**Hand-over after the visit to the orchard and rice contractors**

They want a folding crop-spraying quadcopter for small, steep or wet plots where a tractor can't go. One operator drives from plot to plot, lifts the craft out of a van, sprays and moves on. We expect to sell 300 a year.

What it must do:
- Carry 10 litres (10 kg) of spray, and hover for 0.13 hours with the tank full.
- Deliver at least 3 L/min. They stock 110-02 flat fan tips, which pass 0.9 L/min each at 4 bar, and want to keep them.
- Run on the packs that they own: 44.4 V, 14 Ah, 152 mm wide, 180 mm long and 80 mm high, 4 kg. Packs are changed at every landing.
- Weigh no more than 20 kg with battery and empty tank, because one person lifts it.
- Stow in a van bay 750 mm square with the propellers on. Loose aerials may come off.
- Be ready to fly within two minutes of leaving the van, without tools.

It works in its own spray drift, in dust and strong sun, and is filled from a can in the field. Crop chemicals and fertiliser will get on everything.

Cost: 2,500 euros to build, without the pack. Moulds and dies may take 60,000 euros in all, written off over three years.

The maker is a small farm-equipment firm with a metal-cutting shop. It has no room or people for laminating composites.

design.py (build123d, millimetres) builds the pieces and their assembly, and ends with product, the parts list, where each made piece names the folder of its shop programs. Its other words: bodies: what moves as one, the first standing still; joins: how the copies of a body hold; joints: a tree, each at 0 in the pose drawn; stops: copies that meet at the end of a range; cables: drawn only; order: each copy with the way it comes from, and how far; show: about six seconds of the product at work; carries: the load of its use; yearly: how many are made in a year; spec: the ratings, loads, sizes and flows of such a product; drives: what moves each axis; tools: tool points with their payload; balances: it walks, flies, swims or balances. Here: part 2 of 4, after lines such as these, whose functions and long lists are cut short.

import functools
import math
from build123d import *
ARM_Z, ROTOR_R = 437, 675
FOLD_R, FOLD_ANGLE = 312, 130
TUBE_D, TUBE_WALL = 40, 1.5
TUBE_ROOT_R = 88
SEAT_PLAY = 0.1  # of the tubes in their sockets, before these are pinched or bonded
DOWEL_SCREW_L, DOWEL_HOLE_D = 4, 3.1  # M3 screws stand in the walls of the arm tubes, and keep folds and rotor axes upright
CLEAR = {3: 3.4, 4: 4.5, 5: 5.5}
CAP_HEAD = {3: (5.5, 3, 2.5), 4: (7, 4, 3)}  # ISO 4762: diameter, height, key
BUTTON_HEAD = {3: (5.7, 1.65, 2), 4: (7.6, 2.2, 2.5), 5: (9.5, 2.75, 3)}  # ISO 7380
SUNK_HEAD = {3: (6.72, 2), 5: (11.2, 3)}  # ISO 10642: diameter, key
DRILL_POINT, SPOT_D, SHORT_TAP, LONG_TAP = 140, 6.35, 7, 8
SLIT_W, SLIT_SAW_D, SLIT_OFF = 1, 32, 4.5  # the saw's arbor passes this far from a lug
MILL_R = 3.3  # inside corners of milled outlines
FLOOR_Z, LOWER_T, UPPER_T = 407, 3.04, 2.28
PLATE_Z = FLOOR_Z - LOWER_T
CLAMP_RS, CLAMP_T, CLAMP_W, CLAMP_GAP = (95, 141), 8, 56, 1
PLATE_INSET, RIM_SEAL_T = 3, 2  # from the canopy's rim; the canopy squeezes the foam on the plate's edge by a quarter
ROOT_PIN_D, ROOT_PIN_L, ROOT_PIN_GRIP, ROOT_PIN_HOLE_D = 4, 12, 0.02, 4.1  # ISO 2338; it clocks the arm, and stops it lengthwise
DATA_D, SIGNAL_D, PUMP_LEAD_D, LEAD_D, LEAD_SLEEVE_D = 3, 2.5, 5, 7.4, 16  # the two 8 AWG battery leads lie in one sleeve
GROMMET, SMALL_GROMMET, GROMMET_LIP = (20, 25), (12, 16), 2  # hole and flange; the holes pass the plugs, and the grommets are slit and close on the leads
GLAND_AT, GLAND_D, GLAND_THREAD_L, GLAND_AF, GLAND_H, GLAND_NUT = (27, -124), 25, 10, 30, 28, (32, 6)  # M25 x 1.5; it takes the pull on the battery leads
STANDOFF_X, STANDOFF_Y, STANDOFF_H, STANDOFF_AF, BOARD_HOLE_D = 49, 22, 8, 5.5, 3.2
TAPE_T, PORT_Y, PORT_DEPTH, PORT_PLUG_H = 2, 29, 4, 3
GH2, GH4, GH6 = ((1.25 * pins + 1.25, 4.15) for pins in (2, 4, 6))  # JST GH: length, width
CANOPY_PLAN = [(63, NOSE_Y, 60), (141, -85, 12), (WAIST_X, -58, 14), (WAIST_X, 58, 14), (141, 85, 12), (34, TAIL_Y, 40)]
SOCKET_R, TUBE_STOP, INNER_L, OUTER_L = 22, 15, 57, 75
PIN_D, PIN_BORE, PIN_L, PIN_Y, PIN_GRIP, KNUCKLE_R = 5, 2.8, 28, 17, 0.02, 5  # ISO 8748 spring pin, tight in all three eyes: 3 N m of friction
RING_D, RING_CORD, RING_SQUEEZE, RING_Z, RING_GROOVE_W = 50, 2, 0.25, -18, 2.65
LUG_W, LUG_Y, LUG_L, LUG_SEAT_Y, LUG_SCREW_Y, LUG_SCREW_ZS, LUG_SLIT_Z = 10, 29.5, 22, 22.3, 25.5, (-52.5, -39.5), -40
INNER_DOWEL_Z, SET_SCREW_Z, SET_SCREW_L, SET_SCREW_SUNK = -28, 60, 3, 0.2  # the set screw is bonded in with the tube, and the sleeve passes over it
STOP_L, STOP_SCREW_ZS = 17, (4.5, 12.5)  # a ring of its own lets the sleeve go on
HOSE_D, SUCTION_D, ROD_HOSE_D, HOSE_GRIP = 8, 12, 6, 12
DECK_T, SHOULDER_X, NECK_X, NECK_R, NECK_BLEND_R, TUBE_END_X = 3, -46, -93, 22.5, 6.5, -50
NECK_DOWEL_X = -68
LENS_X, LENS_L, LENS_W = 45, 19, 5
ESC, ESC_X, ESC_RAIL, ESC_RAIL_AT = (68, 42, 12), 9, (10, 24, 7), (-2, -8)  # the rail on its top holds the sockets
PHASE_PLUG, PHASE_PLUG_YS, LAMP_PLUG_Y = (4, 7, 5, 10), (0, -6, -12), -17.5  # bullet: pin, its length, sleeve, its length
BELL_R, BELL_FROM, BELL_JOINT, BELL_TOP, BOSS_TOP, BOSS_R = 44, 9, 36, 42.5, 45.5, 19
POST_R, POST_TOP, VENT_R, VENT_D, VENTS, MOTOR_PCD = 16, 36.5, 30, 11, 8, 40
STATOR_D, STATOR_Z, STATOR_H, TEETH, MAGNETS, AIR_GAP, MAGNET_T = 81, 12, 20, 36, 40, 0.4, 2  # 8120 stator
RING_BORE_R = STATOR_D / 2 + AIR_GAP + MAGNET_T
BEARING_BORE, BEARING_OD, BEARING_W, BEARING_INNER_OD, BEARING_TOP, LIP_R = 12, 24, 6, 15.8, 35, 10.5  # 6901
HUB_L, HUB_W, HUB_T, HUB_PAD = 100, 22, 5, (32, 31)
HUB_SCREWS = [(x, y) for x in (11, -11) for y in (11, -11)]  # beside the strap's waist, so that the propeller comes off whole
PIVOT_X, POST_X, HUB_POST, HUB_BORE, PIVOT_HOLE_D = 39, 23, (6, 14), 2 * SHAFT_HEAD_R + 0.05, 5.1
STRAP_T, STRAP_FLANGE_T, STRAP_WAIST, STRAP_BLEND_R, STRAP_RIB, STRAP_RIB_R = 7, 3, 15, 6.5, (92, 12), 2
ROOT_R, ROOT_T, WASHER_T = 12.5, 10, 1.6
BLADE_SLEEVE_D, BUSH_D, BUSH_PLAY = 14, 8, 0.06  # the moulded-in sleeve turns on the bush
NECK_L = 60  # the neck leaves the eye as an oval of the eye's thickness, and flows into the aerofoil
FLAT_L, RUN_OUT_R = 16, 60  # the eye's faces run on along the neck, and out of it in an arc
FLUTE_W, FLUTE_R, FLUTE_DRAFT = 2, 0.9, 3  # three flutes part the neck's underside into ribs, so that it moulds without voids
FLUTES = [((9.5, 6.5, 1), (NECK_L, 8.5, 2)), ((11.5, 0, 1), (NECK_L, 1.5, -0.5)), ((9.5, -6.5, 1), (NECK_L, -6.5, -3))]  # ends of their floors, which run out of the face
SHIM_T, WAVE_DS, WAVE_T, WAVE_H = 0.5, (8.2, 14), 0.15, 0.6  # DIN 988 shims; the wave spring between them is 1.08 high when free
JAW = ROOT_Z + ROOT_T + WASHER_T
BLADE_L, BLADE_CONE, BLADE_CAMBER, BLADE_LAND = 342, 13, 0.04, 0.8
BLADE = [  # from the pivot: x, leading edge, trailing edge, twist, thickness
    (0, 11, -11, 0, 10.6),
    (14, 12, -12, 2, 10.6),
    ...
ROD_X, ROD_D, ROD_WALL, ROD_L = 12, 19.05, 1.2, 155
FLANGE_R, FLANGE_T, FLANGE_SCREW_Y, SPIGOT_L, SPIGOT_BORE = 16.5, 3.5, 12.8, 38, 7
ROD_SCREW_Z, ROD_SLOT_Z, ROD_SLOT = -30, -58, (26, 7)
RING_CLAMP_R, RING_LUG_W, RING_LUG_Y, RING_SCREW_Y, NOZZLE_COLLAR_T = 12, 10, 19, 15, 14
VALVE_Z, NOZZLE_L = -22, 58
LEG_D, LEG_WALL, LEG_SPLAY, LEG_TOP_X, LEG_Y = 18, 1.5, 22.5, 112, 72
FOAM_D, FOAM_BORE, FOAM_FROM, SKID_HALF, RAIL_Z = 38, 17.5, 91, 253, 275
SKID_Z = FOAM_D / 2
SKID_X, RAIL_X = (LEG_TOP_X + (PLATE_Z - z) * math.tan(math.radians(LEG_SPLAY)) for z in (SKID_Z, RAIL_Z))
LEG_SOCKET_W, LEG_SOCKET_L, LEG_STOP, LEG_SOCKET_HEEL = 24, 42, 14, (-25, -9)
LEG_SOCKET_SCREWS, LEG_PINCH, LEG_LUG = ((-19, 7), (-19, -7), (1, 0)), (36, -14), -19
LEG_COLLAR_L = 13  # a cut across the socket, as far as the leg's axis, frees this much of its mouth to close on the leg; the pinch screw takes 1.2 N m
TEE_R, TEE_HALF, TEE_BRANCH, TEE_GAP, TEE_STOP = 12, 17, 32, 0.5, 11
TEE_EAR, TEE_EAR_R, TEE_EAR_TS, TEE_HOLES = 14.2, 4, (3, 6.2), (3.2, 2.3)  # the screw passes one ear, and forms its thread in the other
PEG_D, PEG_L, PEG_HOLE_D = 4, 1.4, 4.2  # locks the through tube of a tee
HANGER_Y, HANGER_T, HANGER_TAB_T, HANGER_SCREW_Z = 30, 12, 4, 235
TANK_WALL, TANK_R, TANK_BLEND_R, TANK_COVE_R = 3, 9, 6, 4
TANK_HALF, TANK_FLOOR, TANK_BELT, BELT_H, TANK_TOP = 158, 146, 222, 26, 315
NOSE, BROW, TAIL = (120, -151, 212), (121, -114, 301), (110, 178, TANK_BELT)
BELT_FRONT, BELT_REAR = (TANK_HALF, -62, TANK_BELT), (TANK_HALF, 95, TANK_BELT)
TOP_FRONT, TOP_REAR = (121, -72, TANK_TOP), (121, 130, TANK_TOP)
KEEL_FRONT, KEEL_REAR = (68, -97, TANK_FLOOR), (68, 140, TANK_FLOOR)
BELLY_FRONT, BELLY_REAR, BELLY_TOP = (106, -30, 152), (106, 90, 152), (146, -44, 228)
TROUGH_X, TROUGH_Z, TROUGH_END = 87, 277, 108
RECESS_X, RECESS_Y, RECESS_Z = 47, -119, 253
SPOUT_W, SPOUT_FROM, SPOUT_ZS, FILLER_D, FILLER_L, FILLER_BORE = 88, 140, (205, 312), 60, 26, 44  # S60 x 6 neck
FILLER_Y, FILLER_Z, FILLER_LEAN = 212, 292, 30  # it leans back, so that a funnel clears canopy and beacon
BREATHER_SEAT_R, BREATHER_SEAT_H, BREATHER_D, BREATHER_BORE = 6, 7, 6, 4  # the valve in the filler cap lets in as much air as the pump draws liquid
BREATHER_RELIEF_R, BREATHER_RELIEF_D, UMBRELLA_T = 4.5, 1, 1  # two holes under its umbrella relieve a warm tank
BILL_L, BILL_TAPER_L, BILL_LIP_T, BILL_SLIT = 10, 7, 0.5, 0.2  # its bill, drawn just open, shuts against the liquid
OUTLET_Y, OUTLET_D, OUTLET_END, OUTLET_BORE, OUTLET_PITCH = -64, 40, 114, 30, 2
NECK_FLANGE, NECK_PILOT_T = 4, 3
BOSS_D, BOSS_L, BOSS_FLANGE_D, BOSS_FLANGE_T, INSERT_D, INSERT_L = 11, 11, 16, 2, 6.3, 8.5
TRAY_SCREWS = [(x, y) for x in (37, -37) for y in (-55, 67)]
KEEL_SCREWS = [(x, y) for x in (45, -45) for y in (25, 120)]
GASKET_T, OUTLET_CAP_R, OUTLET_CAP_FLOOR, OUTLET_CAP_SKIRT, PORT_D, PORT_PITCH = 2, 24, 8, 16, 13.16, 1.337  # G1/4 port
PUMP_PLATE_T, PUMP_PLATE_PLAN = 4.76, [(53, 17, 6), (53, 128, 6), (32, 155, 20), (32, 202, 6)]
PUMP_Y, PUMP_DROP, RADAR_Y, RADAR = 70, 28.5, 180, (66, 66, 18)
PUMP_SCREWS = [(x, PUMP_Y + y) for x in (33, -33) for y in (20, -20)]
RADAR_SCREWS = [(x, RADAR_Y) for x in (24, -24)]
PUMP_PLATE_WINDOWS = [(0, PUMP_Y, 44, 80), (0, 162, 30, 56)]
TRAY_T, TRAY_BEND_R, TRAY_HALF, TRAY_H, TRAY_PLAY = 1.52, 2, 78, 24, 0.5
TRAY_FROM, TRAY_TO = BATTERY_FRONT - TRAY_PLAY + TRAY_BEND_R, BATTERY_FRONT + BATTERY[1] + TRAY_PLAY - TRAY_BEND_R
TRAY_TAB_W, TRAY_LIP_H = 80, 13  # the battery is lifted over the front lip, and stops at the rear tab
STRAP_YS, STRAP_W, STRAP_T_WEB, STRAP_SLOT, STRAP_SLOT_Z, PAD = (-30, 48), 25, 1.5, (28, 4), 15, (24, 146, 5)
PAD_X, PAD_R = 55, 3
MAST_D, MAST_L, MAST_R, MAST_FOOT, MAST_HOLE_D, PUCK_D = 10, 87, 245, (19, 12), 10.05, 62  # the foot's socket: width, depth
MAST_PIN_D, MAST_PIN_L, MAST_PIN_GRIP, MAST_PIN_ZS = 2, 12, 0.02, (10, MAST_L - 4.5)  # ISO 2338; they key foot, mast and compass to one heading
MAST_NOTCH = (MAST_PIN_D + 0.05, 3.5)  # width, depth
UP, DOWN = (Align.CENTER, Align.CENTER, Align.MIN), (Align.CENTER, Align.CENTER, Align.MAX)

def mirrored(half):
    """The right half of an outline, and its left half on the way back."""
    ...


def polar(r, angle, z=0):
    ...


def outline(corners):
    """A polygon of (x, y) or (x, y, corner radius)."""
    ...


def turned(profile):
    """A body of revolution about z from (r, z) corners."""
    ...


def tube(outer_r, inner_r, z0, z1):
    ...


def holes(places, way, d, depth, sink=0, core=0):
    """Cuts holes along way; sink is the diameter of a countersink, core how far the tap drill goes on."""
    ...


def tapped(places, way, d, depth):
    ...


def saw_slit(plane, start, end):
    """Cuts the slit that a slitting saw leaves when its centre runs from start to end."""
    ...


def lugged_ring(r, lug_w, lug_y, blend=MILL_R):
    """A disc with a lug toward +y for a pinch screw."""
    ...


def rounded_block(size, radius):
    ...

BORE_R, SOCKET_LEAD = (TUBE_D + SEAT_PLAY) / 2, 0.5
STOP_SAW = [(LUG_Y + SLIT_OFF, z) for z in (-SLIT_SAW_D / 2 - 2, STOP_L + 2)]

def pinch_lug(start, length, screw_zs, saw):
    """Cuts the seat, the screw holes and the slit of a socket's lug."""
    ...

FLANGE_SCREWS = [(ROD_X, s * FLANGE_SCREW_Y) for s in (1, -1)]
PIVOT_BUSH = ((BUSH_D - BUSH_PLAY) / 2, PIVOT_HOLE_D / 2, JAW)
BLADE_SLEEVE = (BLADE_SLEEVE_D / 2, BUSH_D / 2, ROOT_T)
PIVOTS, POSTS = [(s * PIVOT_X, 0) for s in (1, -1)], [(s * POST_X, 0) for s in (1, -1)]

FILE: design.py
def make_propeller_hub():
    with BuildPart() as hub:
        with BuildSketch() as plan:
            SlotOverall(HUB_L, HUB_W)
            RectangleRounded(*HUB_PAD, 1)
            fillet([v for v in plan.vertices() if abs(abs(v.X) - HUB_PAD[0] / 2) + abs(abs(v.Y) - HUB_W / 2) < 1e-6], MILL_R)
        extrude(amount=HUB_T)
        with BuildSketch(Plane.XY.offset(HUB_T)):
            with Locations(*POSTS):
                RectangleRounded(*HUB_POST, 2)
        extrude(amount=JAW)
        holes([(0, 0)], (0, 0, 1), HUB_BORE, HUB_T)
        holes(HUB_SCREWS, (0, 0, 1), CLEAR[3], HUB_T)
        holes(PIVOTS, (0, 0, 1), PIVOT_HOLE_D, HUB_T, sink=SUNK_HEAD[5][0])
        tapped([(*at, HUB_T + JAW) for at in POSTS], (0, 0, -1), 3, LONG_TAP)
    return hub.part


def strap_flange():
    with BuildSketch() as flange:
        Rectangle(2 * PIVOT_X, STRAP_WAIST)
        with Locations(*PIVOTS):
            Circle(HUB_W / 2)
        fillet([v for v in flange.vertices() if abs(v.X) < PIVOT_X and abs(abs(v.Y) - STRAP_WAIST / 2) < 1e-6], STRAP_BLEND_R)
    return flange.sketch


def make_propeller_strap():
    """The pivot bolts come up through the hub, and end in its rib."""
    with BuildPart() as strap:
        extrude(strap_flange(), STRAP_FLANGE_T)
        with BuildSketch():
            SlotOverall(*STRAP_RIB)
        extrude(amount=STRAP_T)
        fillet(strap.edges().group_by(Axis.Z)[-1], STRAP_RIB_R)
        holes(POSTS, (0, 0, 1), CLEAR[3], STRAP_T)
        holes(PIVOTS, (0, 0, 1), 5, STRAP_T)
    return strap.part


def make_blade_sleeve():
    return tube(*BLADE_SLEEVE[:2], 0, BLADE_SLEEVE[2])


def make_pivot_bush():
    return tube(*PIVOT_BUSH[:2], 0, PIVOT_BUSH[2])


def chord_point(row, hand, along, above=0):
    """A point over the chord of a blade section; along runs from 0 at the leading edge to 1 at the trailing edge."""
    x, lead, trail, twist, _ = row
    y = lead + (trail - lead) * along
    return Vector(x, hand * y, BLADE_CONE * (x / BLADE_L) ** 2 + y * math.tan(math.radians(twist)) + above)


AEROFOIL = ((0, 0.2), (0.08, 0.62), (0.3, 1), (0.65, 0.75), (1, 0))  # place on the chord, share of the thickness
NECK_OVAL = ((0, 0.2), (0.07, 0.75), (0.32, 1), (0.76, 0.95), (1, 0.2))
AEROFOIL_SPACING = [0, 0.15, 0.38, 0.68, 1]


def blade_side(row, hand, side):
    """Points of the back (1), the camber line (0) or the face (-1) of a section."""
    x, lead, trail, _, thick = row
    blend = min(x / NECK_L, 1)
    camber = 4 * BLADE_CAMBER * (lead - trail) * blend
    profile = [[a + (b - a) * blend ** 2 for a, b in zip(oval, foil)] for oval, foil in zip(NECK_OVAL, AEROFOIL)]
    return [chord_point(row, hand, f, camber * f * (1 - f) + side * (BLADE_LAND + share * (thick - BLADE_LAND)) / 2) for f, share in profile]


def blade_section(row, hand):
    back, face = (Edge.make_spline(blade_side(row, hand, side), parameters=AEROFOIL_SPACING) for side in (1, -1))
    return Wire([back, Edge.make_line(back @ 1, face @ 1), face, Edge.make_line(face @ 0, back @ 0)])


def neck_flute(ends, hand):
    """Round at its floor, and lengthwise, so that it cuts across no load."""
    start, end = (Vector(x, hand * y, z) for x, y, z in ends)
    along = end - start
    with BuildPart() as flute:
        with BuildSketch(Plane((start + end) / 2, x_dir=along, z_dir=along.cross(along.cross(Vector(0, 0, 1))))):
            SlotCenterToCenter(along.length, FLUTE_W)
        extrude(amount=ROOT_T, taper=-FLUTE_DRAFT)
        fillet(flute.faces().sort_by(Axis.Z)[-1].edges(), FLUTE_R)
    return flute.part


def blade(hand):
    """Fed from the inboard side, so that the flows meet outboard of the sleeve, where the eye carries least."""
    with BuildPart() as part:
        add(Solid.make_loft([blade_section(row, hand) for row in BLADE]))
        with BuildSketch(Plane.XZ):
            with GridLocations(0, ROOT_T + 2 * RUN_OUT_R, 1, 2):
                SlotCenterToCenter(2 * FLAT_L, 2 * RUN_OUT_R)
        extrude(amount=2 * ROOT_R, both=True, mode=Mode.SUBTRACT)
        add(turned([(0, -ROOT_T / 2), (ROOT_R - 0.2, -ROOT_T / 2), (ROOT_R, 0), (ROOT_R - 0.2, ROOT_T / 2), (0, ROOT_T / 2)]))
        Cylinder(BLADE_SLEEVE_D / 2, ROOT_T, mode=Mode.SUBTRACT)
        add([neck_flute(ends, hand) for ends in FLUTES], mode=Mode.SUBTRACT)
    return part.part


def make_left_blade():
    return blade(1)


def make_right_blade():
    return blade(-1)


# ---------------------------------------------------------------- drop rod
ROD_SPIGOT_R = ROD_D / 2 - ROD_WALL - 0.1
ROD_MOUNT_OUTSIDE = [(ROD_SPIGOT_R - 0.5, -FLANGE_T - SPIGOT_L), (ROD_SPIGOT_R, 0.5 - FLANGE_T - SPIGOT_L), (ROD_SPIGOT_R, -FLANGE_T), (FLANGE_R, -FLANGE_T), (FLANGE_R, 0)]


def make_rod_mount():
    with BuildPart() as mount:
        add(turned([*ROD_MOUNT_OUTSIDE, (SPIGOT_BORE / 2, 0), (SPIGOT_BORE / 2, -FLANGE_T - SPIGOT_L)]))
        holes([(0, y) for _, y in FLANGE_SCREWS], (0, 0, -1), CLEAR[3], FLANGE_T)
        holes([(0, 0, ROD_SCREW_Z - FLANGE_T)], (1, 0, 0), 3, ROD_D)
    return mount.part


def make_drop_rod():
    with BuildPart() as rod:
        add(tube(ROD_D / 2, ROD_D / 2 - ROD_WALL, -ROD_L, 0))
        holes([(0, 0, ROD_SCREW_Z)], (1, 0, 0), CLEAR[3], ROD_D)
        with BuildSketch(Plane.YZ):
            with Locations((0, ROD_SLOT_Z)):
                SlotOverall(*ROD_SLOT, rotation=90)
        extrude(amount=-ROD_D, mode=Mode.SUBTRACT)
    return rod.part


RING_SAW_Y = RING_LUG_Y + SLIT_OFF


def pinch_ring(bore, thick):
    """Cuts the bore, the slit and the pinch screw's hole of a lugged ring."""
    holes([(0, 0)], (0, 0, 1), bore, thick)
    screw = [(RING_LUG_W / 2, RING_SCREW_Y, thick / 2)]
    with Locations((RING_LUG_W / 2, RING_CLAMP_R + 0.1, 0)):
        Box(RING_LUG_W, RING_LUG_W, thick, align=Align.MIN, mode=Mode.SUBTRACT)
    holes(screw, (-1, 0, 0), 3, RING_LUG_W + 2)
    holes(screw, (-1, 0, 0), CLEAR[3], RING_LUG_W / 2)
    saw_slit(Plane.YZ, (RING_SAW_Y, -SLIT_SAW_D), (RING_SAW_Y, thick + SLIT_SAW_D))


def make_nozzle_collar():
    with BuildPart() as collar:
        extrude(lugged_ring(RING_CLAMP_R, RING_LUG_W, RING_LUG_Y), NOZZLE_COLLAR_T)
        pinch_ring(ROD_D, NOZZLE_COLLAR_T)
    return collar.part


# ---------------------------------------------------------------- landing gear
LEG_DOWN, LEG_OUT = polar(1, LEG_SPLAY - 90), polar(1, LEG_SPLAY)


def on_leg(down, out):
    """A point of the leg socket's side view, measured along and across the leg."""
    return tuple(LEG_DOWN * down + LEG_OUT * out)[:2]


def leg_socket_profile():
    half, lug = LEG_SOCKET_W / 2, LEG_LUG
    return outline([(LEG_SOCKET_HEEL[0], 0), (*LEG_SOCKET_HEEL, 3), (*on_leg(LEG_PINCH[0] - 6, lug), 3), (*on_leg(LEG_SOCKET_L, lug), 2), (*on_leg(LEG_SOCKET_L, half), 1), (half / LEG_OUT.X, 0)])


LEG_SAW = [on_leg(down, LEG_LUG - SLIT_OFF) for down in (LEG_SOCKET_L + SLIT_SAW_D / 2 + 2, LEG_PINCH[0] - 2)]


def make_leg_socket():
    """Seen from the side: y is up, and the face that bears on the plate lies on y = 0."""
    half = LEG_SOCKET_W / 2
    with BuildPart() as socket:
        extrude(leg_socket_profile(), half, both=True)
        holes([on_leg(LEG_SOCKET_L, 0)], -LEG_DOWN, LEG_D + SEAT_PLAY, LEG_SOCKET_L - LEG_STOP, sink=LEG_D + SEAT_PLAY + 2 * SOCKET_LEAD)
        tapped([(x, 0, z) for x, z in LEG_SOCKET_SCREWS], (0, -1, 0), 3, SHORT_TAP)
        screw = [(*on_leg(*LEG_PINCH), half)]
        holes(screw, (0, 0, -1), 4, LEG_SOCKET_W)
        holes(screw, (0, 0, -1), CLEAR[4], half)
        saw_slit(Plane.XY, *LEG_SAW)
        with BuildSketch(Plane(on_leg(LEG_SOCKET_L - LEG_COLLAR_L, 0), x_dir=LEG_OUT, z_dir=LEG_DOWN)):
            Rectangle(LEG_SOCKET_W, LEG_SOCKET_W, align=(Align.MAX, Align.CENTER))
        extrude(amount=-SLIT_W, mode=Mode.SUBTRACT)
    return socket.part


def tee_body():
    """The tee half before its bores: two half barrels and two ears, drafted from the split."""
    foot, ear = Plane.XY.offset(TEE_GAP / 2), TEE_EAR + TEE_EAR_R
    plan = [(0, TEE_STOP - 2, 0), (TEE_HALF - 1, TEE_STOP - 2, 0), (ear, TEE_EAR - 2, 2), (ear, ear, TEE_EAR_R), (0, ear, 0)]
    with BuildPart() as body:
        Cylinder(TEE_R, 2 * TEE_HALF + 2, rotation=(0, 90, 0))
        Cylinder(TEE_R - 0.4, TEE_BRANCH + 1, rotation=(-90, 0, 0), align=UP)
        with BuildSketch(foot):
            with Locations((0, -TEE_R - 1)):
                Rectangle(2 * TEE_HALF, TEE_BRANCH + TEE_R + 1, align=(Align.CENTER, Align.MIN))
        extrude(amount=TEE_R, taper=1, mode=Mode.INTERSECT)
        for side, thick in zip((1, -1), TEE_EAR_TS):
            extrude(foot * outline([(side * x, y, r) for x, y, r in plan[::side]]), thick, dir=(0, 0, 1), taper=1)
    return body.part


def tee_bores():
    """Room for the through tube, and for the branch as far as its drafted stop."""
    through = Solid.make_cylinder(LEG_D / 2, 2 * TEE_BRANCH, Plane.YZ.offset(-TEE_BRANCH))
    branch = Solid.make_cylinder(LEG_D / 2, TEE_BRANCH + 4, Plane.ZX)
    return [through, branch.split(Plane((0, TEE_STOP - 0.2, 0), z_dir=(0, 1, -0.02)), Keep.TOP)]


def make_tee_half():
    """Two of them, face to face, clamp a tube along x and the end of another along y."""
    with BuildPart() as half:
        add(tee_body())
        add(tee_bores(), mode=Mode.SUBTRACT)
        with Locations((0, 0, LEG_D / 2 - PEG_L)):
            Cone(PEG_D / 2 - 0.1, PEG_D / 2, PEG_L + 0.5, align=UP)
        for side, d in zip((1, -1), TEE_HOLES):
            holes([(side * TEE_EAR, TEE_EAR)], (0, 0, 1), d, TEE_R)
    return half.part


def make_skid_foam():
    return tube(FOAM_D / 2, FOAM_BORE / 2, 0, SKID_HALF - FOAM_FROM)


HANGER_FACE, HANGER_DROP = TANK_HALF + BOSS_FLANGE_T - RAIL_X, HANGER_SCREW_Z - RAIL_Z


def hanger_profile():
    with BuildSketch() as side:
        add(lugged_ring(RING_CLAMP_R, RING_LUG_W, RING_LUG_Y))
        add(outline([(HANGER_FACE, 0), (HANGER_FACE, HANGER_DROP - 7, 1), (HANGER_FACE + HANGER_TAB_T, HANGER_DROP - 7, 1), (HANGER_FACE + HANGER_TAB_T, 0)]))
        fillet([v for v in side.vertices() if -RING_CLAMP_R < v.Y < -RING_CLAMP_R / 2], MILL_R)
    return side.sketch


def make_tank_hanger():
    """Clamped on a rail along z; its tab hangs toward -y, against a boss on the tank's belt."""
    with BuildPart() as hanger:
        extrude(hanger_profile(), HANGER_T)
        pinch_ring(LEG_D, HANGER_T)
        holes([(HANGER_FACE, HANGER_DROP, HANGER_T / 2)], (1, 0, 0), CLEAR[4], HANGER_TAB_T)
    return hanger.part


# ---------------------------------------------------------------- tank
def across(corner):
    return (-corner[0], *corner[1:])


def moved(corner, x=0, y=0, z=0):
    return tuple(Vector(corner) + Vector(x, y, z))


def facet_core(facets, centre, inside):
    """The convex body behind facets of three corners each and their mirror images, that far inside them."""
    core = Solid.make_box(1000, 1000, 1000, Plane((-500, -500, -250)))
    for corners in facets:
        for a, b, c in {tuple(sorted(corners)), tuple(sorted(map(across, corners)))}:
            normal = (Vector(b) - Vector(a)).cross(Vector(c) - Vector(a)).normalized()
            plane = Plane(a, z_dir=normal if normal.dot(Vector(a) - Vector(centre)) > 0 else -normal).offset(-inside)
            if max(plane.to_local_coords(Vector(v)).Z for v in core.vertices()) > 0.01:
                core = core.split(plane, Keep.BOTTOM)
    return core


def faceted(facets, centre, grown):
    return facet_core(facets, centre, TANK_R).offset_3d([], TANK_R + grown, kind=Kind.ARC)


EAVE_FRONT, EAVE_REAR = moved(BELT_FRONT, z=BELT_H), moved(BELT_REAR, z=BELT_H)
TANK_CENTRE = (0, 0, TANK_BELT)
HULL_FACETS = [
    (NOSE, across(NOSE), BROW), (BROW, across(BROW), TOP_FRONT), (TOP_FRONT, across(TOP_FRONT), TOP_REAR), (TAIL, across(TAIL), TOP_REAR),
    (NOSE, across(NOSE), KEEL_FRONT), (KEEL_FRONT, across(KEEL_FRONT), KEEL_REAR), (TAIL, across(TAIL), KEEL_REAR),
    (BELT_FRONT, BELT_REAR, EAVE_FRONT), (EAVE_FRONT, EAVE_REAR, TOP_FRONT), (BELT_FRONT, BELT_REAR, KEEL_FRONT),
    (NOSE, EAVE_FRONT, BROW), (NOSE, BELT_FRONT, EAVE_FRONT), (NOSE, BELT_FRONT, KEEL_FRONT),
    (TAIL, EAVE_REAR, TOP_REAR), (TAIL, BELT_REAR, EAVE_REAR), (TAIL, BELT_REAR, KEEL_REAR),
]
BELLY_FACETS = [
    (BELLY_FRONT, across(BELLY_FRONT), BELLY_REAR), (BELLY_FRONT, BELLY_REAR, BELLY_TOP), (BELLY_FRONT, across(BELLY_FRONT), BELLY_TOP),
    (BELLY_REAR, across(BELLY_REAR), moved(BELLY_REAR, y=5, z=BELT_H * 3)), (BELLY_TOP, across(BELLY_TOP), moved(BELLY_TOP, y=10)),
]
TROUGH = (TROUGH_X, TROUGH_END, TROUGH_Z)
TROUGH_FACETS = [(TROUGH, across(TROUGH), moved(TROUGH, y=-10)), (TROUGH, moved(TROUGH, y=-10), moved(TROUGH, 9, 0, 40)), (TROUGH, across(TROUGH), moved(TROUGH, 0, 9, 40))]
RECESS, RECESS_CENTRE = (RECESS_X, RECESS_Y, RECESS_Z), (0, RECESS_Y - 10, RECESS_Z - 10)
RECESS_FACETS = [(RECESS, across(RECESS), moved(RECESS, 0, -30, 8)), (RECESS, across(RECESS), moved(RECESS, 0, 2, -80)), (RECESS, moved(RECESS, 14, -30, 0), moved(RECESS, 3, 0, -80))]


FILLER_SEAT = Pos(0, FILLER_Y, FILLER_Z) * Rot(-FILLER_LEAN, 0, 0)


def tank_spout(inside):
    """The spout at the tail, which carries the filler neck."""
    r, (low, high) = SPOUT_W / 2 - inside, SPOUT_ZS
    with BuildPart() as spout:
        with BuildSketch(Plane.XY.offset(low + inside)):
            SlotCenterPoint((0, (SPOUT_FROM + FILLER_Y) / 2 + 10), (0, FILLER_Y), 2 * r)
        extrude(amount=high - low - 2 * inside)
        split(bisect_by=Plane(FILLER_SEAT).offset(-inside), keep=Keep.BOTTOM)
        fillet(spout.edges() - spout.edges().filter_by(Axis.Z), TANK_R - inside)
    return spout.part


@functools.cache
def tank_body(inside=0):
    """The solid within the tank's outer face, or within a face that far inside it."""
    hull, belly, spout = faceted(HULL_FACETS, TANK_CENTRE, -inside), faceted(BELLY_FACETS, (0, 0, 190), -inside), tank_spout(inside)
    hollows = faceted(TROUGH_FACETS, (0, 0, TANK_TOP), inside), faceted(RECESS_FACETS, RECESS_CENTRE, inside)
    with BuildPart() as body:
        add(hull)
        for hollow in hollows:
            add(hollow, mode=Mode.SUBTRACT)
            fillet(body.edges(Select.NEW), TANK_BLEND_R - inside)
        for swelling in (belly, spout):
            add(swelling)
            fillet(body.edges(Select.NEW), TANK_COVE_R + inside)
    return body.part


HANGERS = [(side, y) for side in (1, -1) for y in (-HANGER_Y, HANGER_Y)]
BOSSES = [  # place on the skin, and the way into the tank
    *(((side * TANK_HALF, y, HANGER_SCREW_Z), (-side, 0, 0)) for side, y in HANGERS),
    *(((x, y, TROUGH_Z), (0, 0, -1)) for x, y in TRAY_SCREWS),
    *(((x, y, TANK_FLOOR), (0, 0, 1)) for x, y in KEEL_SCREWS),
]
OUTLET_SEAT, FILLER_UP = (0, OUTLET_Y, TANK_FLOOR), Plane(FILLER_SEAT).z_dir
TANK_MOUTHS = [(FILLER_SEAT.position, -FILLER_UP, FILLER_BORE + 2 * NECK_PILOT_T), (OUTLET_SEAT, (0, 0, 1), OUTLET_BORE + 2 * NECK_PILOT_T)]


def make_tank():
    skin, room = tank_body(), tank_body(TANK_WALL)
    with BuildPart() as tank:
        add(skin)
        add(room, mode=Mode.SUBTRACT)
        for at, way, d in [*TANK_MOUTHS, *((at, way, BOSS_D) for at, way in BOSSES)]:
            holes([Vector(at) - Vector(way)], way, d, TANK_WALL + 2)
    return tank.part


OUTLET_CAP_RELIEF = 4


def make_outlet_cap():
    """Knurled for the hand; the gasket lies on z = 0."""
    r, neck, top, port = OUTLET_CAP_R, OUTLET_D / 2, OUTLET_CAP_SKIRT, PORT_D / 2
    return turned([(port, -OUTLET_CAP_FLOOR), (r - 1.5, -OUTLET_CAP_FLOOR), (r, 1.5 - OUTLET_CAP_FLOOR), (r, top - 0.5), (r - 0.5, top), (neck, top),
                   (neck, OUTLET_CAP_RELIEF), (neck + 0.3, OUTLET_CAP_RELIEF), (neck + 0.3, 0), (port, 0)])


def make_pump_plate():
    with BuildPart() as plate:
        with BuildSketch():
            add(outline(mirrored(PUMP_PLATE_PLAN)))
            for x, y, w, h in PUMP_PLATE_WINDOWS:
                with Locations((x, y)):
                    RectangleRounded(w, h, 6, mode=Mode.SUBTRACT)
        extrude(amount=PUMP_PLATE_T)
        holes(KEEL_SCREWS, (0, 0, 1), CLEAR[4], PUMP_PLATE_T)
        holes(PUMP_SCREWS, (0, 0, 1), 4, PUMP_PLATE_T)
        holes(RADAR_SCREWS, (0, 0, 1), CLEAR[3], PUMP_PLATE_T)
    return plate.part


TRAY_WINDOWS, TRAY_WINDOW_R, TRAY_CORNER_R = [(0, 6, 76, 96)], 8, 5
TRAY_TABS = ((TRAY_FROM, -1, TRAY_LIP_H), (TRAY_TO, 1, TRAY_H))  # edge, the way out, height

def make_battery_tray():
    inner, outer = TRAY_BEND_R, TRAY_BEND_R + TRAY_T
    with BuildPart() as tray:
        with BuildSketch(Plane.XZ.offset(-TRAY_FROM)):
            add(outline(mirrored([(TRAY_HALF + TRAY_T, 0, outer), (TRAY_HALF + TRAY_T, TRAY_H)])))
            add(outline(mirrored([(TRAY_HALF, TRAY_T, inner), (TRAY_HALF, TRAY_H)])), mode=Mode.SUBTRACT)
        extrude(amount=TRAY_FROM - TRAY_TO)
        fillet(tray.edges().filter_by(Axis.X).group_by(Axis.Z)[-1], TRAY_CORNER_R)
        for edge, way, high in TRAY_TABS:
            with BuildSketch(Plane((0, edge, 0), x_dir=(0, way, 0), z_dir=(way, 0, 0))):
                with Locations((0, outer)):
                    Circle(outer)
                    Circle(inner, mode=Mode.SUBTRACT)
                Rectangle(outer, outer, align=Align.MIN, mode=Mode.INTERSECT)
                with Locations((inner, outer)):
                    Rectangle(TRAY_T, high - outer, align=Align.MIN)
            extrude(amount=TRAY_TAB_W / 2, both=True)
        with BuildSketch(Plane.YZ):
            with Locations(*[(y, STRAP_SLOT_Z) for y in STRAP_YS]):
                RectangleRounded(*STRAP_SLOT, 1)
        extrude(amount=2 * TRAY_HALF, both=True, mode=Mode.SUBTRACT)
        with BuildSketch():
            for x, y, w, h in TRAY_WINDOWS:
                with Locations((x, y)):
                    RectangleRounded(w, h, TRAY_WINDOW_R)
        extrude(amount=TRAY_T, mode=Mode.SUBTRACT)
        holes(TRAY_SCREWS, (0, 0, 1), CLEAR[4], TRAY_T)
    return tray.part


def make_battery_pad():
    with BuildPart() as pad:
        with BuildSketch():
            RectangleRounded(PAD[0], PAD[1], PAD_R)
        extrude(amount=PAD[2])
    return pad.part


# ---------------------------------------------------------------- antenna
def make_mast_foot():
    """Pinched on the inner tube of the rear right arm, like a sleeve stop; the mast stands in its socket toward -x, with its pin in the notch."""
    wide, deep = MAST_FOOT
    top, middle = SOCKET_R + deep, STOP_L / 2
    with BuildPart() as foot:
        with BuildSketch() as plan:
            add(lugged_ring(SOCKET_R, LUG_W, LUG_Y))
            Rectangle(top, wide, align=(Align.MAX, Align.CENTER))
            fillet([v for v in plan.vertices() if -SOCKET_R < v.X < -SOCKET_R / 2], MILL_R)
        extrude(amount=STOP_L)
        holes([(0, 0, STOP_L)], (0, 0, -1), 2 * BORE_R, STOP_L)
        pinch_lug(0, STOP_L, STOP_SCREW_ZS, STOP_SAW)
        holes([(-top, 0, middle)], (1, 0, 0), MAST_HOLE_D, deep)
        holes([(-SOCKET_R - deep / 2, 0, middle)], (0, 1, 0), 3, wide)
        with Locations((-top, 0, middle)):
            Box(MAST_NOTCH[1], wide, MAST_NOTCH[0], align=(Align.MIN, Align.MAX, Align.CENTER), mode=Mode.SUBTRACT)
    return foot.part


def make_mast():
    with BuildPart() as mast:
        Cylinder(MAST_D / 2, MAST_L, align=UP)
        chamfer(mast.edges().filter_by(GeomType.CIRCLE), SOCKET_LEAD)
        holes([(0, -MAST_D, z) for z in MAST_PIN_ZS], (0, 1, 0), MAST_PIN_D - MAST_PIN_GRIP, 2 * MAST_D)
    return mast.part


# ---------------------------------------------------------------- bought: fasteners, tubes, bearings
def screw(head, d, length, key):
    """A socket screw from the outline of its head; the face that bears is z = 0."""
    top = head[-1][1]
    with BuildPart() as part:
        add(turned([(0, -length), (d / 2 - 0.35, -length), (d / 2, 0.35 - length), *head, (0, top)]))
        with BuildSketch(Plane.XY.offset(top)):
            RegularPolygon(key / 2, 6, major_radius=False)
        extrude(amount=-0.4 * d, mode=Mode.SUBTRACT)
    return part.part


@functools.cache
def make_cap_screw(d, length):
    across_, high, key = CAP_HEAD[d]
    return screw([(d / 2, 0), (across_ / 2, 0), (across_ / 2, 0.9 * high), (0.45 * across_, high)], d, length, key)


@functools.cache
def make_button_screw(d, length):
    across_, high, key = BUTTON_HEAD[d]
    return screw([(d / 2, 0), (across_ / 2, 0), (across_ / 2, 0.15 * high), (0.42 * across_, 0.55 * high), (0.62 * key, high)], d, length, key)


@functools.cache
def make_sunk_screw(d, length):
    across_, key = SUNK_HEAD[d]
    return screw([(d / 2, (d - across_) / 2), (across_ / 2, 0)], d, length, key)


def make_set_screw(length):
    return screw([(1.5, 0)], 3, length, 1.5)


def make_tee_screw():
    return turned([(0, -9.5), (0.3, -9.5), (1.45, -7.2), (1.45, 0), (2.75, 0), (2.75, 1.4), (1.8, 2.4), (0, 2.4)])


def make_hinge_pin():
    r, bore = (PIN_D + PIN_GRIP) / 2, PIN_BORE / 2
    return turned([(bore, 0), (r - 0.2, 0), (r, 1), (r, PIN_L - 1), (r - 0.2, PIN_L), (bore, PIN_L)])


def make_dowel(d, length):
    r, end = d / 2, d / 10
    return turned([(0, 0), (r - end, 0), (r, end), (r, length - end), (r - end, length), (0, length)])


def make_sleeve_ring():
    with BuildPart() as ring:
        Torus((RING_D + RING_CORD) / 2, RING_CORD / 2)
    return ring.part


def hexagon_nut(across_flats, bore, high):
    with BuildPart() as nut:
        with BuildSketch():
            RegularPolygon(across_flats / 2, 6, major_radius=False)
            Circle(bore / 2, mode=Mode.SUBTRACT)
        extrude(amount=high)
    return nut.part


def make_standoff():
    return hexagon_nut(STANDOFF_AF, 3, STANDOFF_H)


def make_tank_boss():
    """Closed toward the liquid; its face is z = 0, and its flange is welded to the tank."""
    r, flange, insert = BOSS_D / 2 - 0.1, BOSS_FLANGE_D / 2, INSERT_D / 2
    return turned([(insert, 0), (flange, 0), (flange, BOSS_FLANGE_T), (r, BOSS_FLANGE_T), (r, BOSS_L - 0.5), (r - 0.5, BOSS_L), (0, BOSS_L), (0, INSERT_L), (insert, INSERT_L)])


def make_tank_insert():
    return tube(INSERT_D / 2, 2, 0, INSERT_L)


def make_grommet(size, leads, wall=LOWER_T):
    """Pushed in from above until its bead springs out under the wall; leads are (x, y, diameter)."""
    (hole, rim), top = (d / 2 for d in size), wall + GROMMET_LIP
    with BuildPart() as grommet:
        add(turned([(0, -GROMMET_LIP), (hole - 0.5, -GROMMET_LIP), (hole + 0.6, -0.4), (hole + 0.6, 0), (hole, 0), (hole, wall), (rim, wall), (rim, top, 0.8), (0, top)]))
        for x, y, d in leads:
            holes([(x, y, top)], (0, 0, -1), d, top + GROMMET_LIP)
    return grommet.part


def make_cable_gland():
    """Its shoulder stands on z = 0; the cap nut closes the seal on the sleeve of the leads."""
    r, bore = GLAND_D / 2, LEAD_SLEEVE_D / 2
    with BuildPart() as gland:
        add(turned([(bore, -GLAND_THREAD_L), (r, -GLAND_THREAD_L), (r, 10), (r + 2, 10), (r + 2, GLAND_H, 5), (bore, GLAND_H)]))
        for z, high in ((0, 6), (10, 11)):
            add(Pos(0, 0, z) * hexagon_nut(GLAND_AF, GLAND_D, high))
    return gland.part


def make_rim_seal():
    with BuildPart() as seal:
        for inset, mode in ((PLATE_INSET - RIM_SEAL_T, Mode.ADD), (PLATE_INSET, Mode.SUBTRACT)):
            with BuildSketch():
                add(outline(mirrored(CANOPY_PLAN)))
                offset(amount=-inset)
            extrude(amount=LOWER_T, mode=mode)
    return seal.part


INNER_TUBE_L, OUTER_TUBE_L = FOLD_R - TUBE_STOP - TUBE_ROOT_R, ROTOR_R + TUBE_END_X - FOLD_R - TUBE_STOP
LEG_L, RAIL_L = math.floor((PLATE_Z - SKID_Z) / LEG_OUT.X - LEG_STOP - TEE_STOP), 2 * (LEG_Y - TEE_STOP)


def arm_tube(length, screw_zs, pin_zs=()):
    """Drilled through its upper wall for dowel screws, and through its lower wall for a pin."""
    r = TUBE_D / 2
    with BuildPart() as arm:
        add(tube(r, r - TUBE_WALL, 0, length))
        holes([(-r, 0, z) for z in screw_zs], (1, 0, 0), DOWEL_HOLE_D, 2 * TUBE_WALL)
        for z in pin_zs:
            holes([(r, 0, z)], (-1, 0, 0), ROOT_PIN_HOLE_D, 2 * TUBE_WALL)
    return arm.part


def make_inner_tube():
    return arm_tube(INNER_TUBE_L, [FOLD_R + INNER_DOWEL_Z - TUBE_ROOT_R], [CLAMP_RS[0] - TUBE_ROOT_R])


def make_outer_tube():
    return arm_tube(OUTER_TUBE_L, [SET_SCREW_Z - TUBE_STOP, OUTER_TUBE_L + NECK_DOWEL_X - TUBE_END_X])


def gear_tube(length, pegs=(), way=Vector(1, 0, 0)):
    """Drilled across for the pegs of its tees."""
    with BuildPart() as part:
        add(tube(LEG_D / 2, LEG_D / 2 - LEG_WALL, 0, length))
        if pegs:
            holes([Vector(0, 0, z) - way * LEG_D for z in pegs], way, PEG_HOLE_D, 2 * LEG_D)
    return part.part


def make_leg():
    return gear_tube(LEG_L, [LEG_STOP + LEG_L - (PLATE_Z - RAIL_Z) / LEG_OUT.X])


def make_rail():
    return gear_tube(RAIL_L)


def make_skid():
    return gear_tube(2 * SKID_HALF, [SKID_HALF - LEG_Y, SKID_HALF + LEG_Y], LEG_OUT)


def make_skid_plug():
    r, root = LEG_D / 2 - LEG_WALL + 0.03, LEG_D / 2 - LEG_WALL - 1.2
    ribs = [corner for z in (-10, -7.5, -5, -2.5) for corner in ((root, z), (r, z + 0.4), (r, z + 0.9), (root, z + 0.9))]
    return turned([(root - 1.2, -11), (root, -11), *ribs, (root, 0), (LEG_D / 2, 0), (LEG_D / 2, 4, 2), (0, 4), (0, 1), (root - 1.2, 1)])


def make_bearing_inner():
    return tube(BEARING_INNER_OD / 2, BEARING_BORE / 2, 0, BEARING_W)


def make_bearing_outer():
    r, seal = BEARING_OD / 2, BEARING_INNER_OD / 2 + 0.05
    return turned([(LIP_R - 0.3, 0), (r, 0), (r, BEARING_W), (LIP_R - 0.3, BEARING_W), (LIP_R - 0.3, BEARING_W - 0.3), (seal, BEARING_W - 0.3), (seal, 0.3), (LIP_R - 0.3, 0.3)])


THRUST_WASHER_T = 1


def make_thrust_washer():
    return tube(7.5, 2.65, 0, THRUST_WASHER_T)


def make_blade_washer():
    return tube(8, 4.2, 0, WASHER_T)


def make_blade_shim():
    return tube(7, BUSH_D / 2, 0, SHIM_T)


def make_wave_spring():
    rise = (WAVE_H - WAVE_T) / 2
    rims = [Edge.make_spline([polar(d / 2, a, rise + rise * math.cos(math.radians(3 * a))) for a in range(0, 360, 10)], periodic=True) for d in WAVE_DS]
    with BuildPart() as spring:
        extrude(Face.make_surface_from_curves(*rims), amount=WAVE_T, dir=(0, 0, 1))
    return spring.part


# ---------------------------------------------------------------- bought: motor parts
YOKE_R, COIL_R, TOOTH_W, COIL_T, COIL_END = 27, 38.5, 2.4, 1.1, 4


def make_stator():
    with BuildPart() as stack:
        with BuildSketch(Plane.XY.offset(STATOR_Z)):
            Circle(YOKE_R)
            with PolarLocations(YOKE_R - 1, TEETH):
                Rectangle(COIL_R - YOKE_R + 1.5, TOOTH_W, align=(Align.MIN, Align.CENTER))
            with PolarLocations(COIL_R + 0.2, TEETH):
                Rectangle(STATOR_D / 2 - COIL_R - 0.3, 5, align=(Align.MIN, Align.CENTER))
            Circle(POST_R + 0.02, mode=Mode.SUBTRACT)
        extrude(amount=STATOR_H)
    return stack.part


def make_winding():
    """A coil on each tooth, and the ring of connections under them."""
    with BuildPart() as coil:
        with BuildSketch(Plane.YZ.offset(YOKE_R + 0.5)):
            with Locations((0, STATOR_Z + STATOR_H / 2)):
                Rectangle(TOOTH_W + 2 * COIL_T, STATOR_H + 2 * COIL_END)
                Rectangle(TOOTH_W, STATOR_H, mode=Mode.SUBTRACT)
        extrude(amount=COIL_R - YOKE_R - 0.5)
    with BuildPart() as winding:
        with PolarLocations(0, TEETH):
            add(coil.part)
        add(tube(VENT_R + 3, VENT_R - 2, STATOR_Z - COIL_END - 1, STATOR_Z - COIL_END + 1))
    return winding.part


def make_magnet_ring():
    with BuildPart() as ring:
        add(turned([(RING_BORE_R, BELL_FROM), (BELL_R - 0.4, BELL_FROM), (BELL_R, BELL_FROM + 0.4), (BELL_R, BELL_JOINT), (RING_BORE_R, BELL_JOINT)]))
        with BuildSketch(Plane.XY.offset(STATOR_Z)):
            with PolarLocations(RING_BORE_R - MAGNET_T, MAGNETS):
                Rectangle(MAGNET_T + 0.2, 5.4, align=(Align.MIN, Align.CENTER))
        extrude(amount=STATOR_H)
    return ring.part


ESC_SOCKETS = [Plane((ESC_RAIL_AT[0] - ESC_RAIL[0] / 2, y, ESC[2] + ESC_RAIL[2] / 2), x_dir=(0, 1, 0), z_dir=(-1, 0, 0)).location for y in (*PHASE_PLUG_YS, LAMP_PLUG_Y)]


def make_speed_controller():
    with BuildPart() as unit:
        add(rounded_block(ESC, 3))
        with Locations((*ESC_RAIL_AT, ESC[2])):
            Box(*ESC_RAIL, align=UP)
        holes([socket.position for socket in ESC_SOCKETS[:-1]], (1, 0, 0), *PHASE_PLUG[:2])
        extrude(ESC_SOCKETS[-1] * keyed_outline(*GH2), PORT_DEPTH, dir=(1, 0, 0), mode=Mode.SUBTRACT)
    return unit.part


def make_phase_plug():
    pin, pin_l, sleeve, sleeve_l = PHASE_PLUG
    return turned([(0, -pin_l), (pin / 2 + PLUG_GRIP, -pin_l, 1), (pin / 2 + PLUG_GRIP, 0), (sleeve / 2, 0), (sleeve / 2, sleeve_l, 0.5), (0, sleeve_l)])


LENS_FLANGE_T = 2


def make_pod_lamp():
    """Stands on the underside of the deck, z = 0, with its lens through the slot."""
    with BuildPart() as lamp:
        with BuildSketch():
            SlotOverall(LENS_L - 0.1, LENS_W - 0.1, rotation=90)
        extrude(amount=DECK_T + 1.5)
        fillet(lamp.edges().group_by(Axis.Z)[-1], 1.2)
        Box(LENS_W + 2, LENS_L + 4, LENS_FLANGE_T, align=DOWN)
    return lamp.part


# ---------------------------------------------------------------- bought: liquid
NOZZLE_INLET_H, VALVE_SEAT_X, VALVE_R, BAYONET_R, BAYONET_Z, BAYONET_LUG, TIP_FLANGE_T = 14, 22, 12.5, 9.5, 6, 4, 2
VALVE_THREAD_L = 9
ALONG = Rot(0, 90, 0)  # lays a piece's z along +x


def make_nozzle_body():
    """Its neck butts on the drop rod at z = 0; the hose is pushed home in its inlet before it goes into the rod. The liquid passes the valve on its way to the tip."""
    neck = ROD_D / 2
    barrel = turned([(0, 0), (7.5, 0), (7.5, 8), (10, 10), (10, 13), (VALVE_R, 13), (VALVE_R, VALVE_SEAT_X), (9, VALVE_SEAT_X), (9, VALVE_SEAT_X - 2), (0, VALVE_SEAT_X - 2)])
    with BuildPart() as body:
        add(turned([(0, NOZZLE_INLET_H), (ROD_SPIGOT_R, NOZZLE_INLET_H), (ROD_SPIGOT_R, 0), (neck, 0), (neck, -9), (8.5, -10), (8.5, -33), (10.5, -34), (10.5, -37), (7.5, -38), (7.5, -45), (BAYONET_R, -45), (BAYONET_R, -NOZZLE_L), (0, -NOZZLE_L)]))
        add(Pos(0, 0, VALVE_Z) * ALONG * barrel)
        with Locations((0, 0, BAYONET_Z - NOZZLE_L)):
            Box(BAYONET_LUG, 2 * BAYONET_R + 5, BAYONET_LUG)
        holes([(0, 0, NOZZLE_INLET_H)], (0, 0, -1), ROD_HOSE_D, NOZZLE_INLET_H)
        holes([(0, 0, 0)], (0, 0, -1), 4.4, -VALVE_Z - 3.3)
        holes([(0, 0, -NOZZLE_L)], (0, 0, 1), 4.4, NOZZLE_L + VALVE_Z + 1)
        for z in (VALVE_Z + 5.2, VALVE_Z - 1):
            holes([(0, 0, z)], (1, 0, 0), 3.2, VALVE_SEAT_X)
    return body.part


def make_valve_diaphragm():
    return turned([(0, 0), (VALVE_R - 0.2, 0), (VALVE_R - 0.2, 1), (0, 1)])


def make_valve_cap():
    with BuildPart() as cap:
        add(turned([(VALVE_R, -VALVE_THREAD_L), (15, -VALVE_THREAD_L), (15, 4), (13.5, 6), (9, 6), (8.5, 21, 2), (0, 21), (0, 18), (6, 18), (6, 1), (VALVE_R, 1)]))
        with PolarLocations(15.4, 8):
            Cylinder(1.4, 20, mode=Mode.SUBTRACT)
    return cap.part


def make_spray_tip():
    with BuildPart() as tip:
        add(turned([(2, 0), (7.5, 0), (7.5, -TIP_FLANGE_T), (5.5, -TIP_FLANGE_T), (5.5, -12, 2), (0.6, -12), (0.6, -9), (2, -7)]))
        with Locations((0, 0, -12)):
            Box(1.2, 12, 3, mode=Mode.SUBTRACT)
    return tip.part


def make_tip_gasket():
    return tube(BAYONET_R - 0.2, 3, -GASKET_T, 0)


def make_nozzle_cap():
    """Quarter-turn cap with two wings; z = 0 is the end of the nozzle body."""
    seat = -GASKET_T - TIP_FLANGE_T
    with BuildPart() as cap:
        add(turned([(BAYONET_R, 11), (13.5, 11, 1), (13.5, seat, 2), (12, seat - 1), (11.5, seat - 7, 1), (5.6, seat - 7), (5.6, seat), (BAYONET_R, seat)]))
        for side in (1, -1):
            extrude(Plane.XZ * outline([(side * x, z, r) for x, z, r in ((11, 10, 0), (21, 10, 1.5), (20, seat - 3, 1.5), (11, seat - 3, 0))]), 1.8, both=True)
        with Locations((0, 0, BAYONET_Z)):
            Box(2 * BAYONET_R + 5, BAYONET_LUG, BAYONET_LUG, mode=Mode.SUBTRACT)
    return cap.part


def push_in_socket(d, reach):
    """One end of a push-in fitting along +z, still solid; the hole for its hose is cut later."""
    r = d / 2 + 3.3
    return turned([(0, 0), (r - 1.2, 0), (r - 1.2, reach - 13), (r, reach - 11), (r, reach), (0, reach)])


def push_in_fitting(ports, passage):
    """A fitting from its ports: a place, the hose's diameter and the reach."""
    with BuildPart() as body:
        for at, d, reach in ports:
            add(at * push_in_socket(d, reach))
        Sphere(passage / 2 + 3.6)
        for at, d, reach in ports:
            mouth = Plane(at * Pos(0, 0, reach))
            holes([mouth.origin], -mouth.z_dir, d, HOSE_GRIP)
            holes([mouth.origin], -mouth.z_dir, passage, reach)
        Sphere(passage / 2 + 0.3, mode=Mode.SUBTRACT)
    return body.part


def make_release_collar(d):
    return turned([(d / 2, 0), (d / 2 + 1.5, 0), (d / 2 + 1.5, 1), (d / 2 + 3.5, 1), (d / 2 + 3.5, 4, 1), (d / 2, 4)])


BACK, TEE_PORTS = Rot(180, 0, 0), (ALONG, Rot(0, -90, 0), Rot(-90, 0, 0))
FITTING_REACH, TEE_REACH, ELBOW_DROP, ELBOW_REACH, ELBOW_THREAD_L, FORK_X = 18, 22, 17.5, 26, 7, 8


def make_hose_reducer():
    return push_in_fitting([(Pos(), HOSE_D, FITTING_REACH), (BACK, ROD_HOSE_D, FITTING_REACH)], 4)


def make_hose_tee():
    return push_in_fitting([(at, HOSE_D, TEE_REACH) for at in TEE_PORTS], 5)


def make_hose_fork():
    """Y piece: the hose from the flow meter below, two hoses above."""
    with BuildPart() as fork:
        add(BACK * push_in_socket(SUCTION_D, FITTING_REACH + 2))
        with BuildSketch():
            SlotCenterToCenter(2 * FORK_X, 13)
        extrude(amount=8)
        with Locations((FORK_X, 0, 2), (-FORK_X, 0, 2)):
            add(push_in_socket(HOSE_D, FITTING_REACH))
        holes([(s * FORK_X, 0, FITTING_REACH + 2) for s in (1, -1)], (0, 0, -1), HOSE_D, HOSE_GRIP)
        holes([(s * FORK_X, 0, FITTING_REACH + 2) for s in (1, -1)], (0, 0, -1), 6, FITTING_REACH - 1)
        holes([(0, 0, -FITTING_REACH - 2)], (0, 0, 1), SUCTION_D, 14)
        holes([(0, 0, -FITTING_REACH - 2)], (0, 0, 1), 8, FITTING_REACH + 6)
        with BuildSketch(Plane.XY.offset(2)):
            SlotCenterToCenter(2 * FORK_X, 7)
        extrude(amount=4, mode=Mode.SUBTRACT)
    return fork.part


def make_outlet_elbow():
    """Its hexagon seats on z = 0, with the thread above; the hose comes from +x."""
    with BuildPart() as elbow:
        add(Pos(0, 0, -ELBOW_DROP) * push_in_fitting([(ALONG, SUCTION_D, ELBOW_REACH)], 8))
        add(Pos(0, 0, -5.5) * hexagon_nut(16, 8, 5.5))
        add(tube(PORT_D / 2, 4, -ELBOW_DROP + 3, ELBOW_THREAD_L))
        holes([(0, 0, 0)], (0, 0, -1), 7.8, ELBOW_DROP)
    return elbow.part


METER_REACH, PUSH_IN_D = 32, 18.6  # outside of the push-in ports of flow meter and pump


def make_flow_meter():
    with BuildPart() as meter:
        Cylinder(PUSH_IN_D / 2, 2 * METER_REACH)
        with BuildSketch(Plane.YZ.offset(-10)):
            RectangleRounded(28, 32, 9)
        extrude(amount=27)
        with Locations(*[(17, y, z) for y in (8, -8) for z in (10, -10)]):
            Cylinder(3, 5, rotation=(0, 90, 0))
        Cylinder(4, 2 * METER_REACH, mode=Mode.SUBTRACT)
        for end in (1, -1):
            holes([(0, 0, end * METER_REACH)], (0, 0, -end), SUCTION_D, HOSE_GRIP)
    return meter.part


def make_strainer_gasket():
    return tube(OUTLET_D / 2, 13, 0, GASKET_T)


def make_strainer():
    with BuildPart() as mesh:
        add(turned([(12.4, 0), (13, 0), (13, GASKET_T), (11, 40), (0, 40), (0, 39.4), (10.4, 39.4), (12.4, GASKET_T)]))
        with Locations((0, 0, 20)):
            with PolarLocations(12, 12):
                Box(6, 1.2, 32, mode=Mode.SUBTRACT)
    return mesh.part


FILLER_SKIRT, OUTLET_L = 18, TANK_FLOOR - OUTLET_END


def make_tank_neck(d, bore, length):
    """Its flange lies on the tank at z = 0, and its pilot stands in the wall."""
    r, pilot = d / 2, bore / 2 + NECK_PILOT_T - 0.1
    return turned([(bore / 2, -TANK_WALL), (pilot - 0.5, -TANK_WALL), (pilot, 0.5 - TANK_WALL), (pilot, 0), (r + NECK_FLANGE, 0), (r + NECK_FLANGE, NECK_FLANGE, 1),
                   (r, NECK_FLANGE), (r, length - 1), (r - 1, length), (bore / 2, length)])


def make_filler_cap():
    """z = 0 lies on the gasket."""
    r, seat, top, bore = FILLER_D / 2, BREATHER_SEAT_R, BREATHER_SEAT_H, BREATHER_D / 2
    with BuildPart() as cap:
        add(turned([(r, -FILLER_SKIRT), (r + 4, -FILLER_SKIRT), (r + 4, 2.5, 2), (seat, 2.5), (seat, top), (bore, top), (bore, 0), (r, 0)]))
        with PolarLocations(r + 5.5, 20):
            Cylinder(3, 2 * FILLER_SKIRT - 6, mode=Mode.SUBTRACT)
        holes([(s * BREATHER_RELIEF_R, 0) for s in (1, -1)], (0, 0, 1), BREATHER_RELIEF_D, top)
    return cap.part


def make_breather():
    """Duckbill and umbrella in one; it is pulled into the filler cap until its bead springs out under z = 0."""
    r, bore, rim, top = BREATHER_D / 2, BREATHER_BORE / 2, BREATHER_SEAT_R - 0.2, BREATHER_SEAT_H
    lip, root = BILL_SLIT / 2 + BILL_LIP_T, BILL_TAPER_L - BILL_L
    with BuildPart() as passage:
        with BuildSketch(Plane.XZ):
            add(outline(mirrored([(BILL_SLIT / 2, -BILL_L), (bore, root), (r, top + UMBRELLA_T)])))
        extrude(amount=r, both=True)
        Cylinder(bore, 2 * (BILL_L + top), mode=Mode.INTERSECT)
    with BuildPart() as valve:
        add(turned([(0, -BILL_L), (r, -BILL_L), (r, -2), (r + 0.6, -0.4), (r + 0.6, 0), (r, 0), (r, top), (rim, top), (rim, top + 0.4), (r, top + UMBRELLA_T), (0, top + UMBRELLA_T)]))
        with BuildSketch(Plane.XZ):
            add(outline([(lip, -BILL_L), (2 * r - lip, -BILL_L), (2 * r - lip, root + BILL_TAPER_L)]))
            mirror(about=Plane.YZ)
        extrude(amount=r, both=True, mode=Mode.SUBTRACT)
        add(passage.part, mode=Mode.SUBTRACT)
    return valve.part


def make_filler_gasket():
    return tube(FILLER_D / 2, FILLER_BORE / 2, 0, GASKET_T)


PUMP_FOOT_T, PUMP_MOTOR_R, PUMP_FRONT, PUMP_JOINT, PUMP_BACK, PUMP_PORT_Y, PUMP_PORT_X = 4, 25, -42, 18, 46, 34, 46
PUMP_AXIS = Pos(0, 0, -PUMP_DROP) * Rot(-90, 0, 0)  # lays z along the shaft
BYPASS_CAP = (16, 16, 8)  # over the valve that opens from outlet to inlet at 5 bar


def make_pump_body():
    """Motor, crankcase and valve head; the foot hangs under z = 0."""
    with BuildPart() as body:
        with BuildSketch():
            RectangleRounded(78, 52, 5)
        extrude(amount=-PUMP_FOOT_T)
        add(PUMP_AXIS * turned([(0, PUMP_FRONT), (PUMP_MOTOR_R, PUMP_FRONT, 3), (PUMP_MOTOR_R, 0), (PUMP_MOTOR_R + 1.5, 0), (PUMP_MOTOR_R + 1.5, PUMP_JOINT), (0, PUMP_JOINT)]))
        add(PUMP_AXIS * turned([(0, PUMP_FRONT + 3), (3.02, PUMP_FRONT + 3), (3.02, PUMP_FRONT + 8), (14, PUMP_FRONT + 8), (14, -6), (3.02, -6), (3.02, 2), (21, 2), (21, PUMP_JOINT), (0, PUMP_JOINT)]), mode=Mode.SUBTRACT)
        holes([(x, y - PUMP_Y) for x, y in PUMP_SCREWS], (0, 0, -1), CLEAR[4], PUMP_FOOT_T)
        add(PUMP_AXIS * Pos(0, 0, PUMP_JOINT) * rounded_block((54, 48, PUMP_BACK - PUMP_JOINT), 10))
        with Locations((0, PUMP_PORT_Y, -PUMP_DROP)):
            Cylinder(PUSH_IN_D / 2, 2 * PUMP_PORT_X, rotation=(0, 90, 0))
            Cylinder(4, 2 * PUMP_PORT_X, rotation=(0, 90, 0), mode=Mode.SUBTRACT)
        for end in (1, -1):
            holes([(end * PUMP_PORT_X, PUMP_PORT_Y, -PUMP_DROP)], (-end, 0, 0), SUCTION_D, HOSE_GRIP)
        add(PUMP_AXIS * Pos(0, 0, PUMP_BACK) * rounded_block(BYPASS_CAP, 7))
        holes([(0, PUMP_JOINT - 8, -PUMP_DROP)], (0, 0, -1), 3, 2 * PUMP_MOTOR_R)  # drain of the crankcase
    return body.part


def make_pump_rotor():
    """Shaft, magnets and the wobble plate that works the three pistons, along z."""
    with BuildPart() as rotor:
        add(turned([(0, PUMP_FRONT + 3.05), (3, PUMP_FRONT + 3.05), (3, PUMP_FRONT + 8.05), (13.5, PUMP_FRONT + 8.05), (13.5, -6.05), (3, -6.05), (3, 10), (0, 10)]))
        with Locations((0, 0, 10)):
            Cylinder(18, 4, rotation=(4, 0, 0))
    return rotor.part


METER_OFF = (21, 13)  # the delivery hose, from the axis of the rear right leg
METER_DOWN, FORK_DOWN, HOSE_TIE_DOWN = 190, 76, 118
TIE, SMALL_TIE = (3.6, 1.1, (4.6, 6.4, 6.2)), (2.5, 1, (3.6, 5, 4.7))  # width, thickness, head
METER_TIES = (METER_DOWN - METER_REACH + 6, METER_DOWN + METER_REACH - 6)


def make_tie(size, post_d, line_d, apart):
    """Round a leg or mast at the origin and the hose or lead beside it."""
    (wide, thick, head), lean = size, math.degrees(math.acos((post_d - line_d) / 2 / apart))
    with BuildPart() as tie:
        for grown, mode in ((thick, Mode.ADD), (0, Mode.SUBTRACT)):
            with BuildSketch():
                with BuildLine():
                    round_post = CenterArc((0, 0), post_d / 2 + grown, lean, 360 - 2 * lean)
                    round_line = CenterArc((apart, 0), line_d / 2 + grown, -lean, 2 * lean)
                    Line(round_post @ 1, round_line @ 0)
                    Line(round_line @ 1, round_post @ 0)
                make_face()
            extrude(amount=wide / 2, both=True, mode=mode)
        with Locations((-post_d / 2 - 0.2, 0)):
            Box(*head, align=(Align.MAX, Align.CENTER, Align.CENTER))
    return tie.part


# ---------------------------------------------------------------- bought: electrics
BATTERY_CAP_L, HANDLE_W, HANDLE_X, HANDLE_BOW = 12, 24, 58, 17
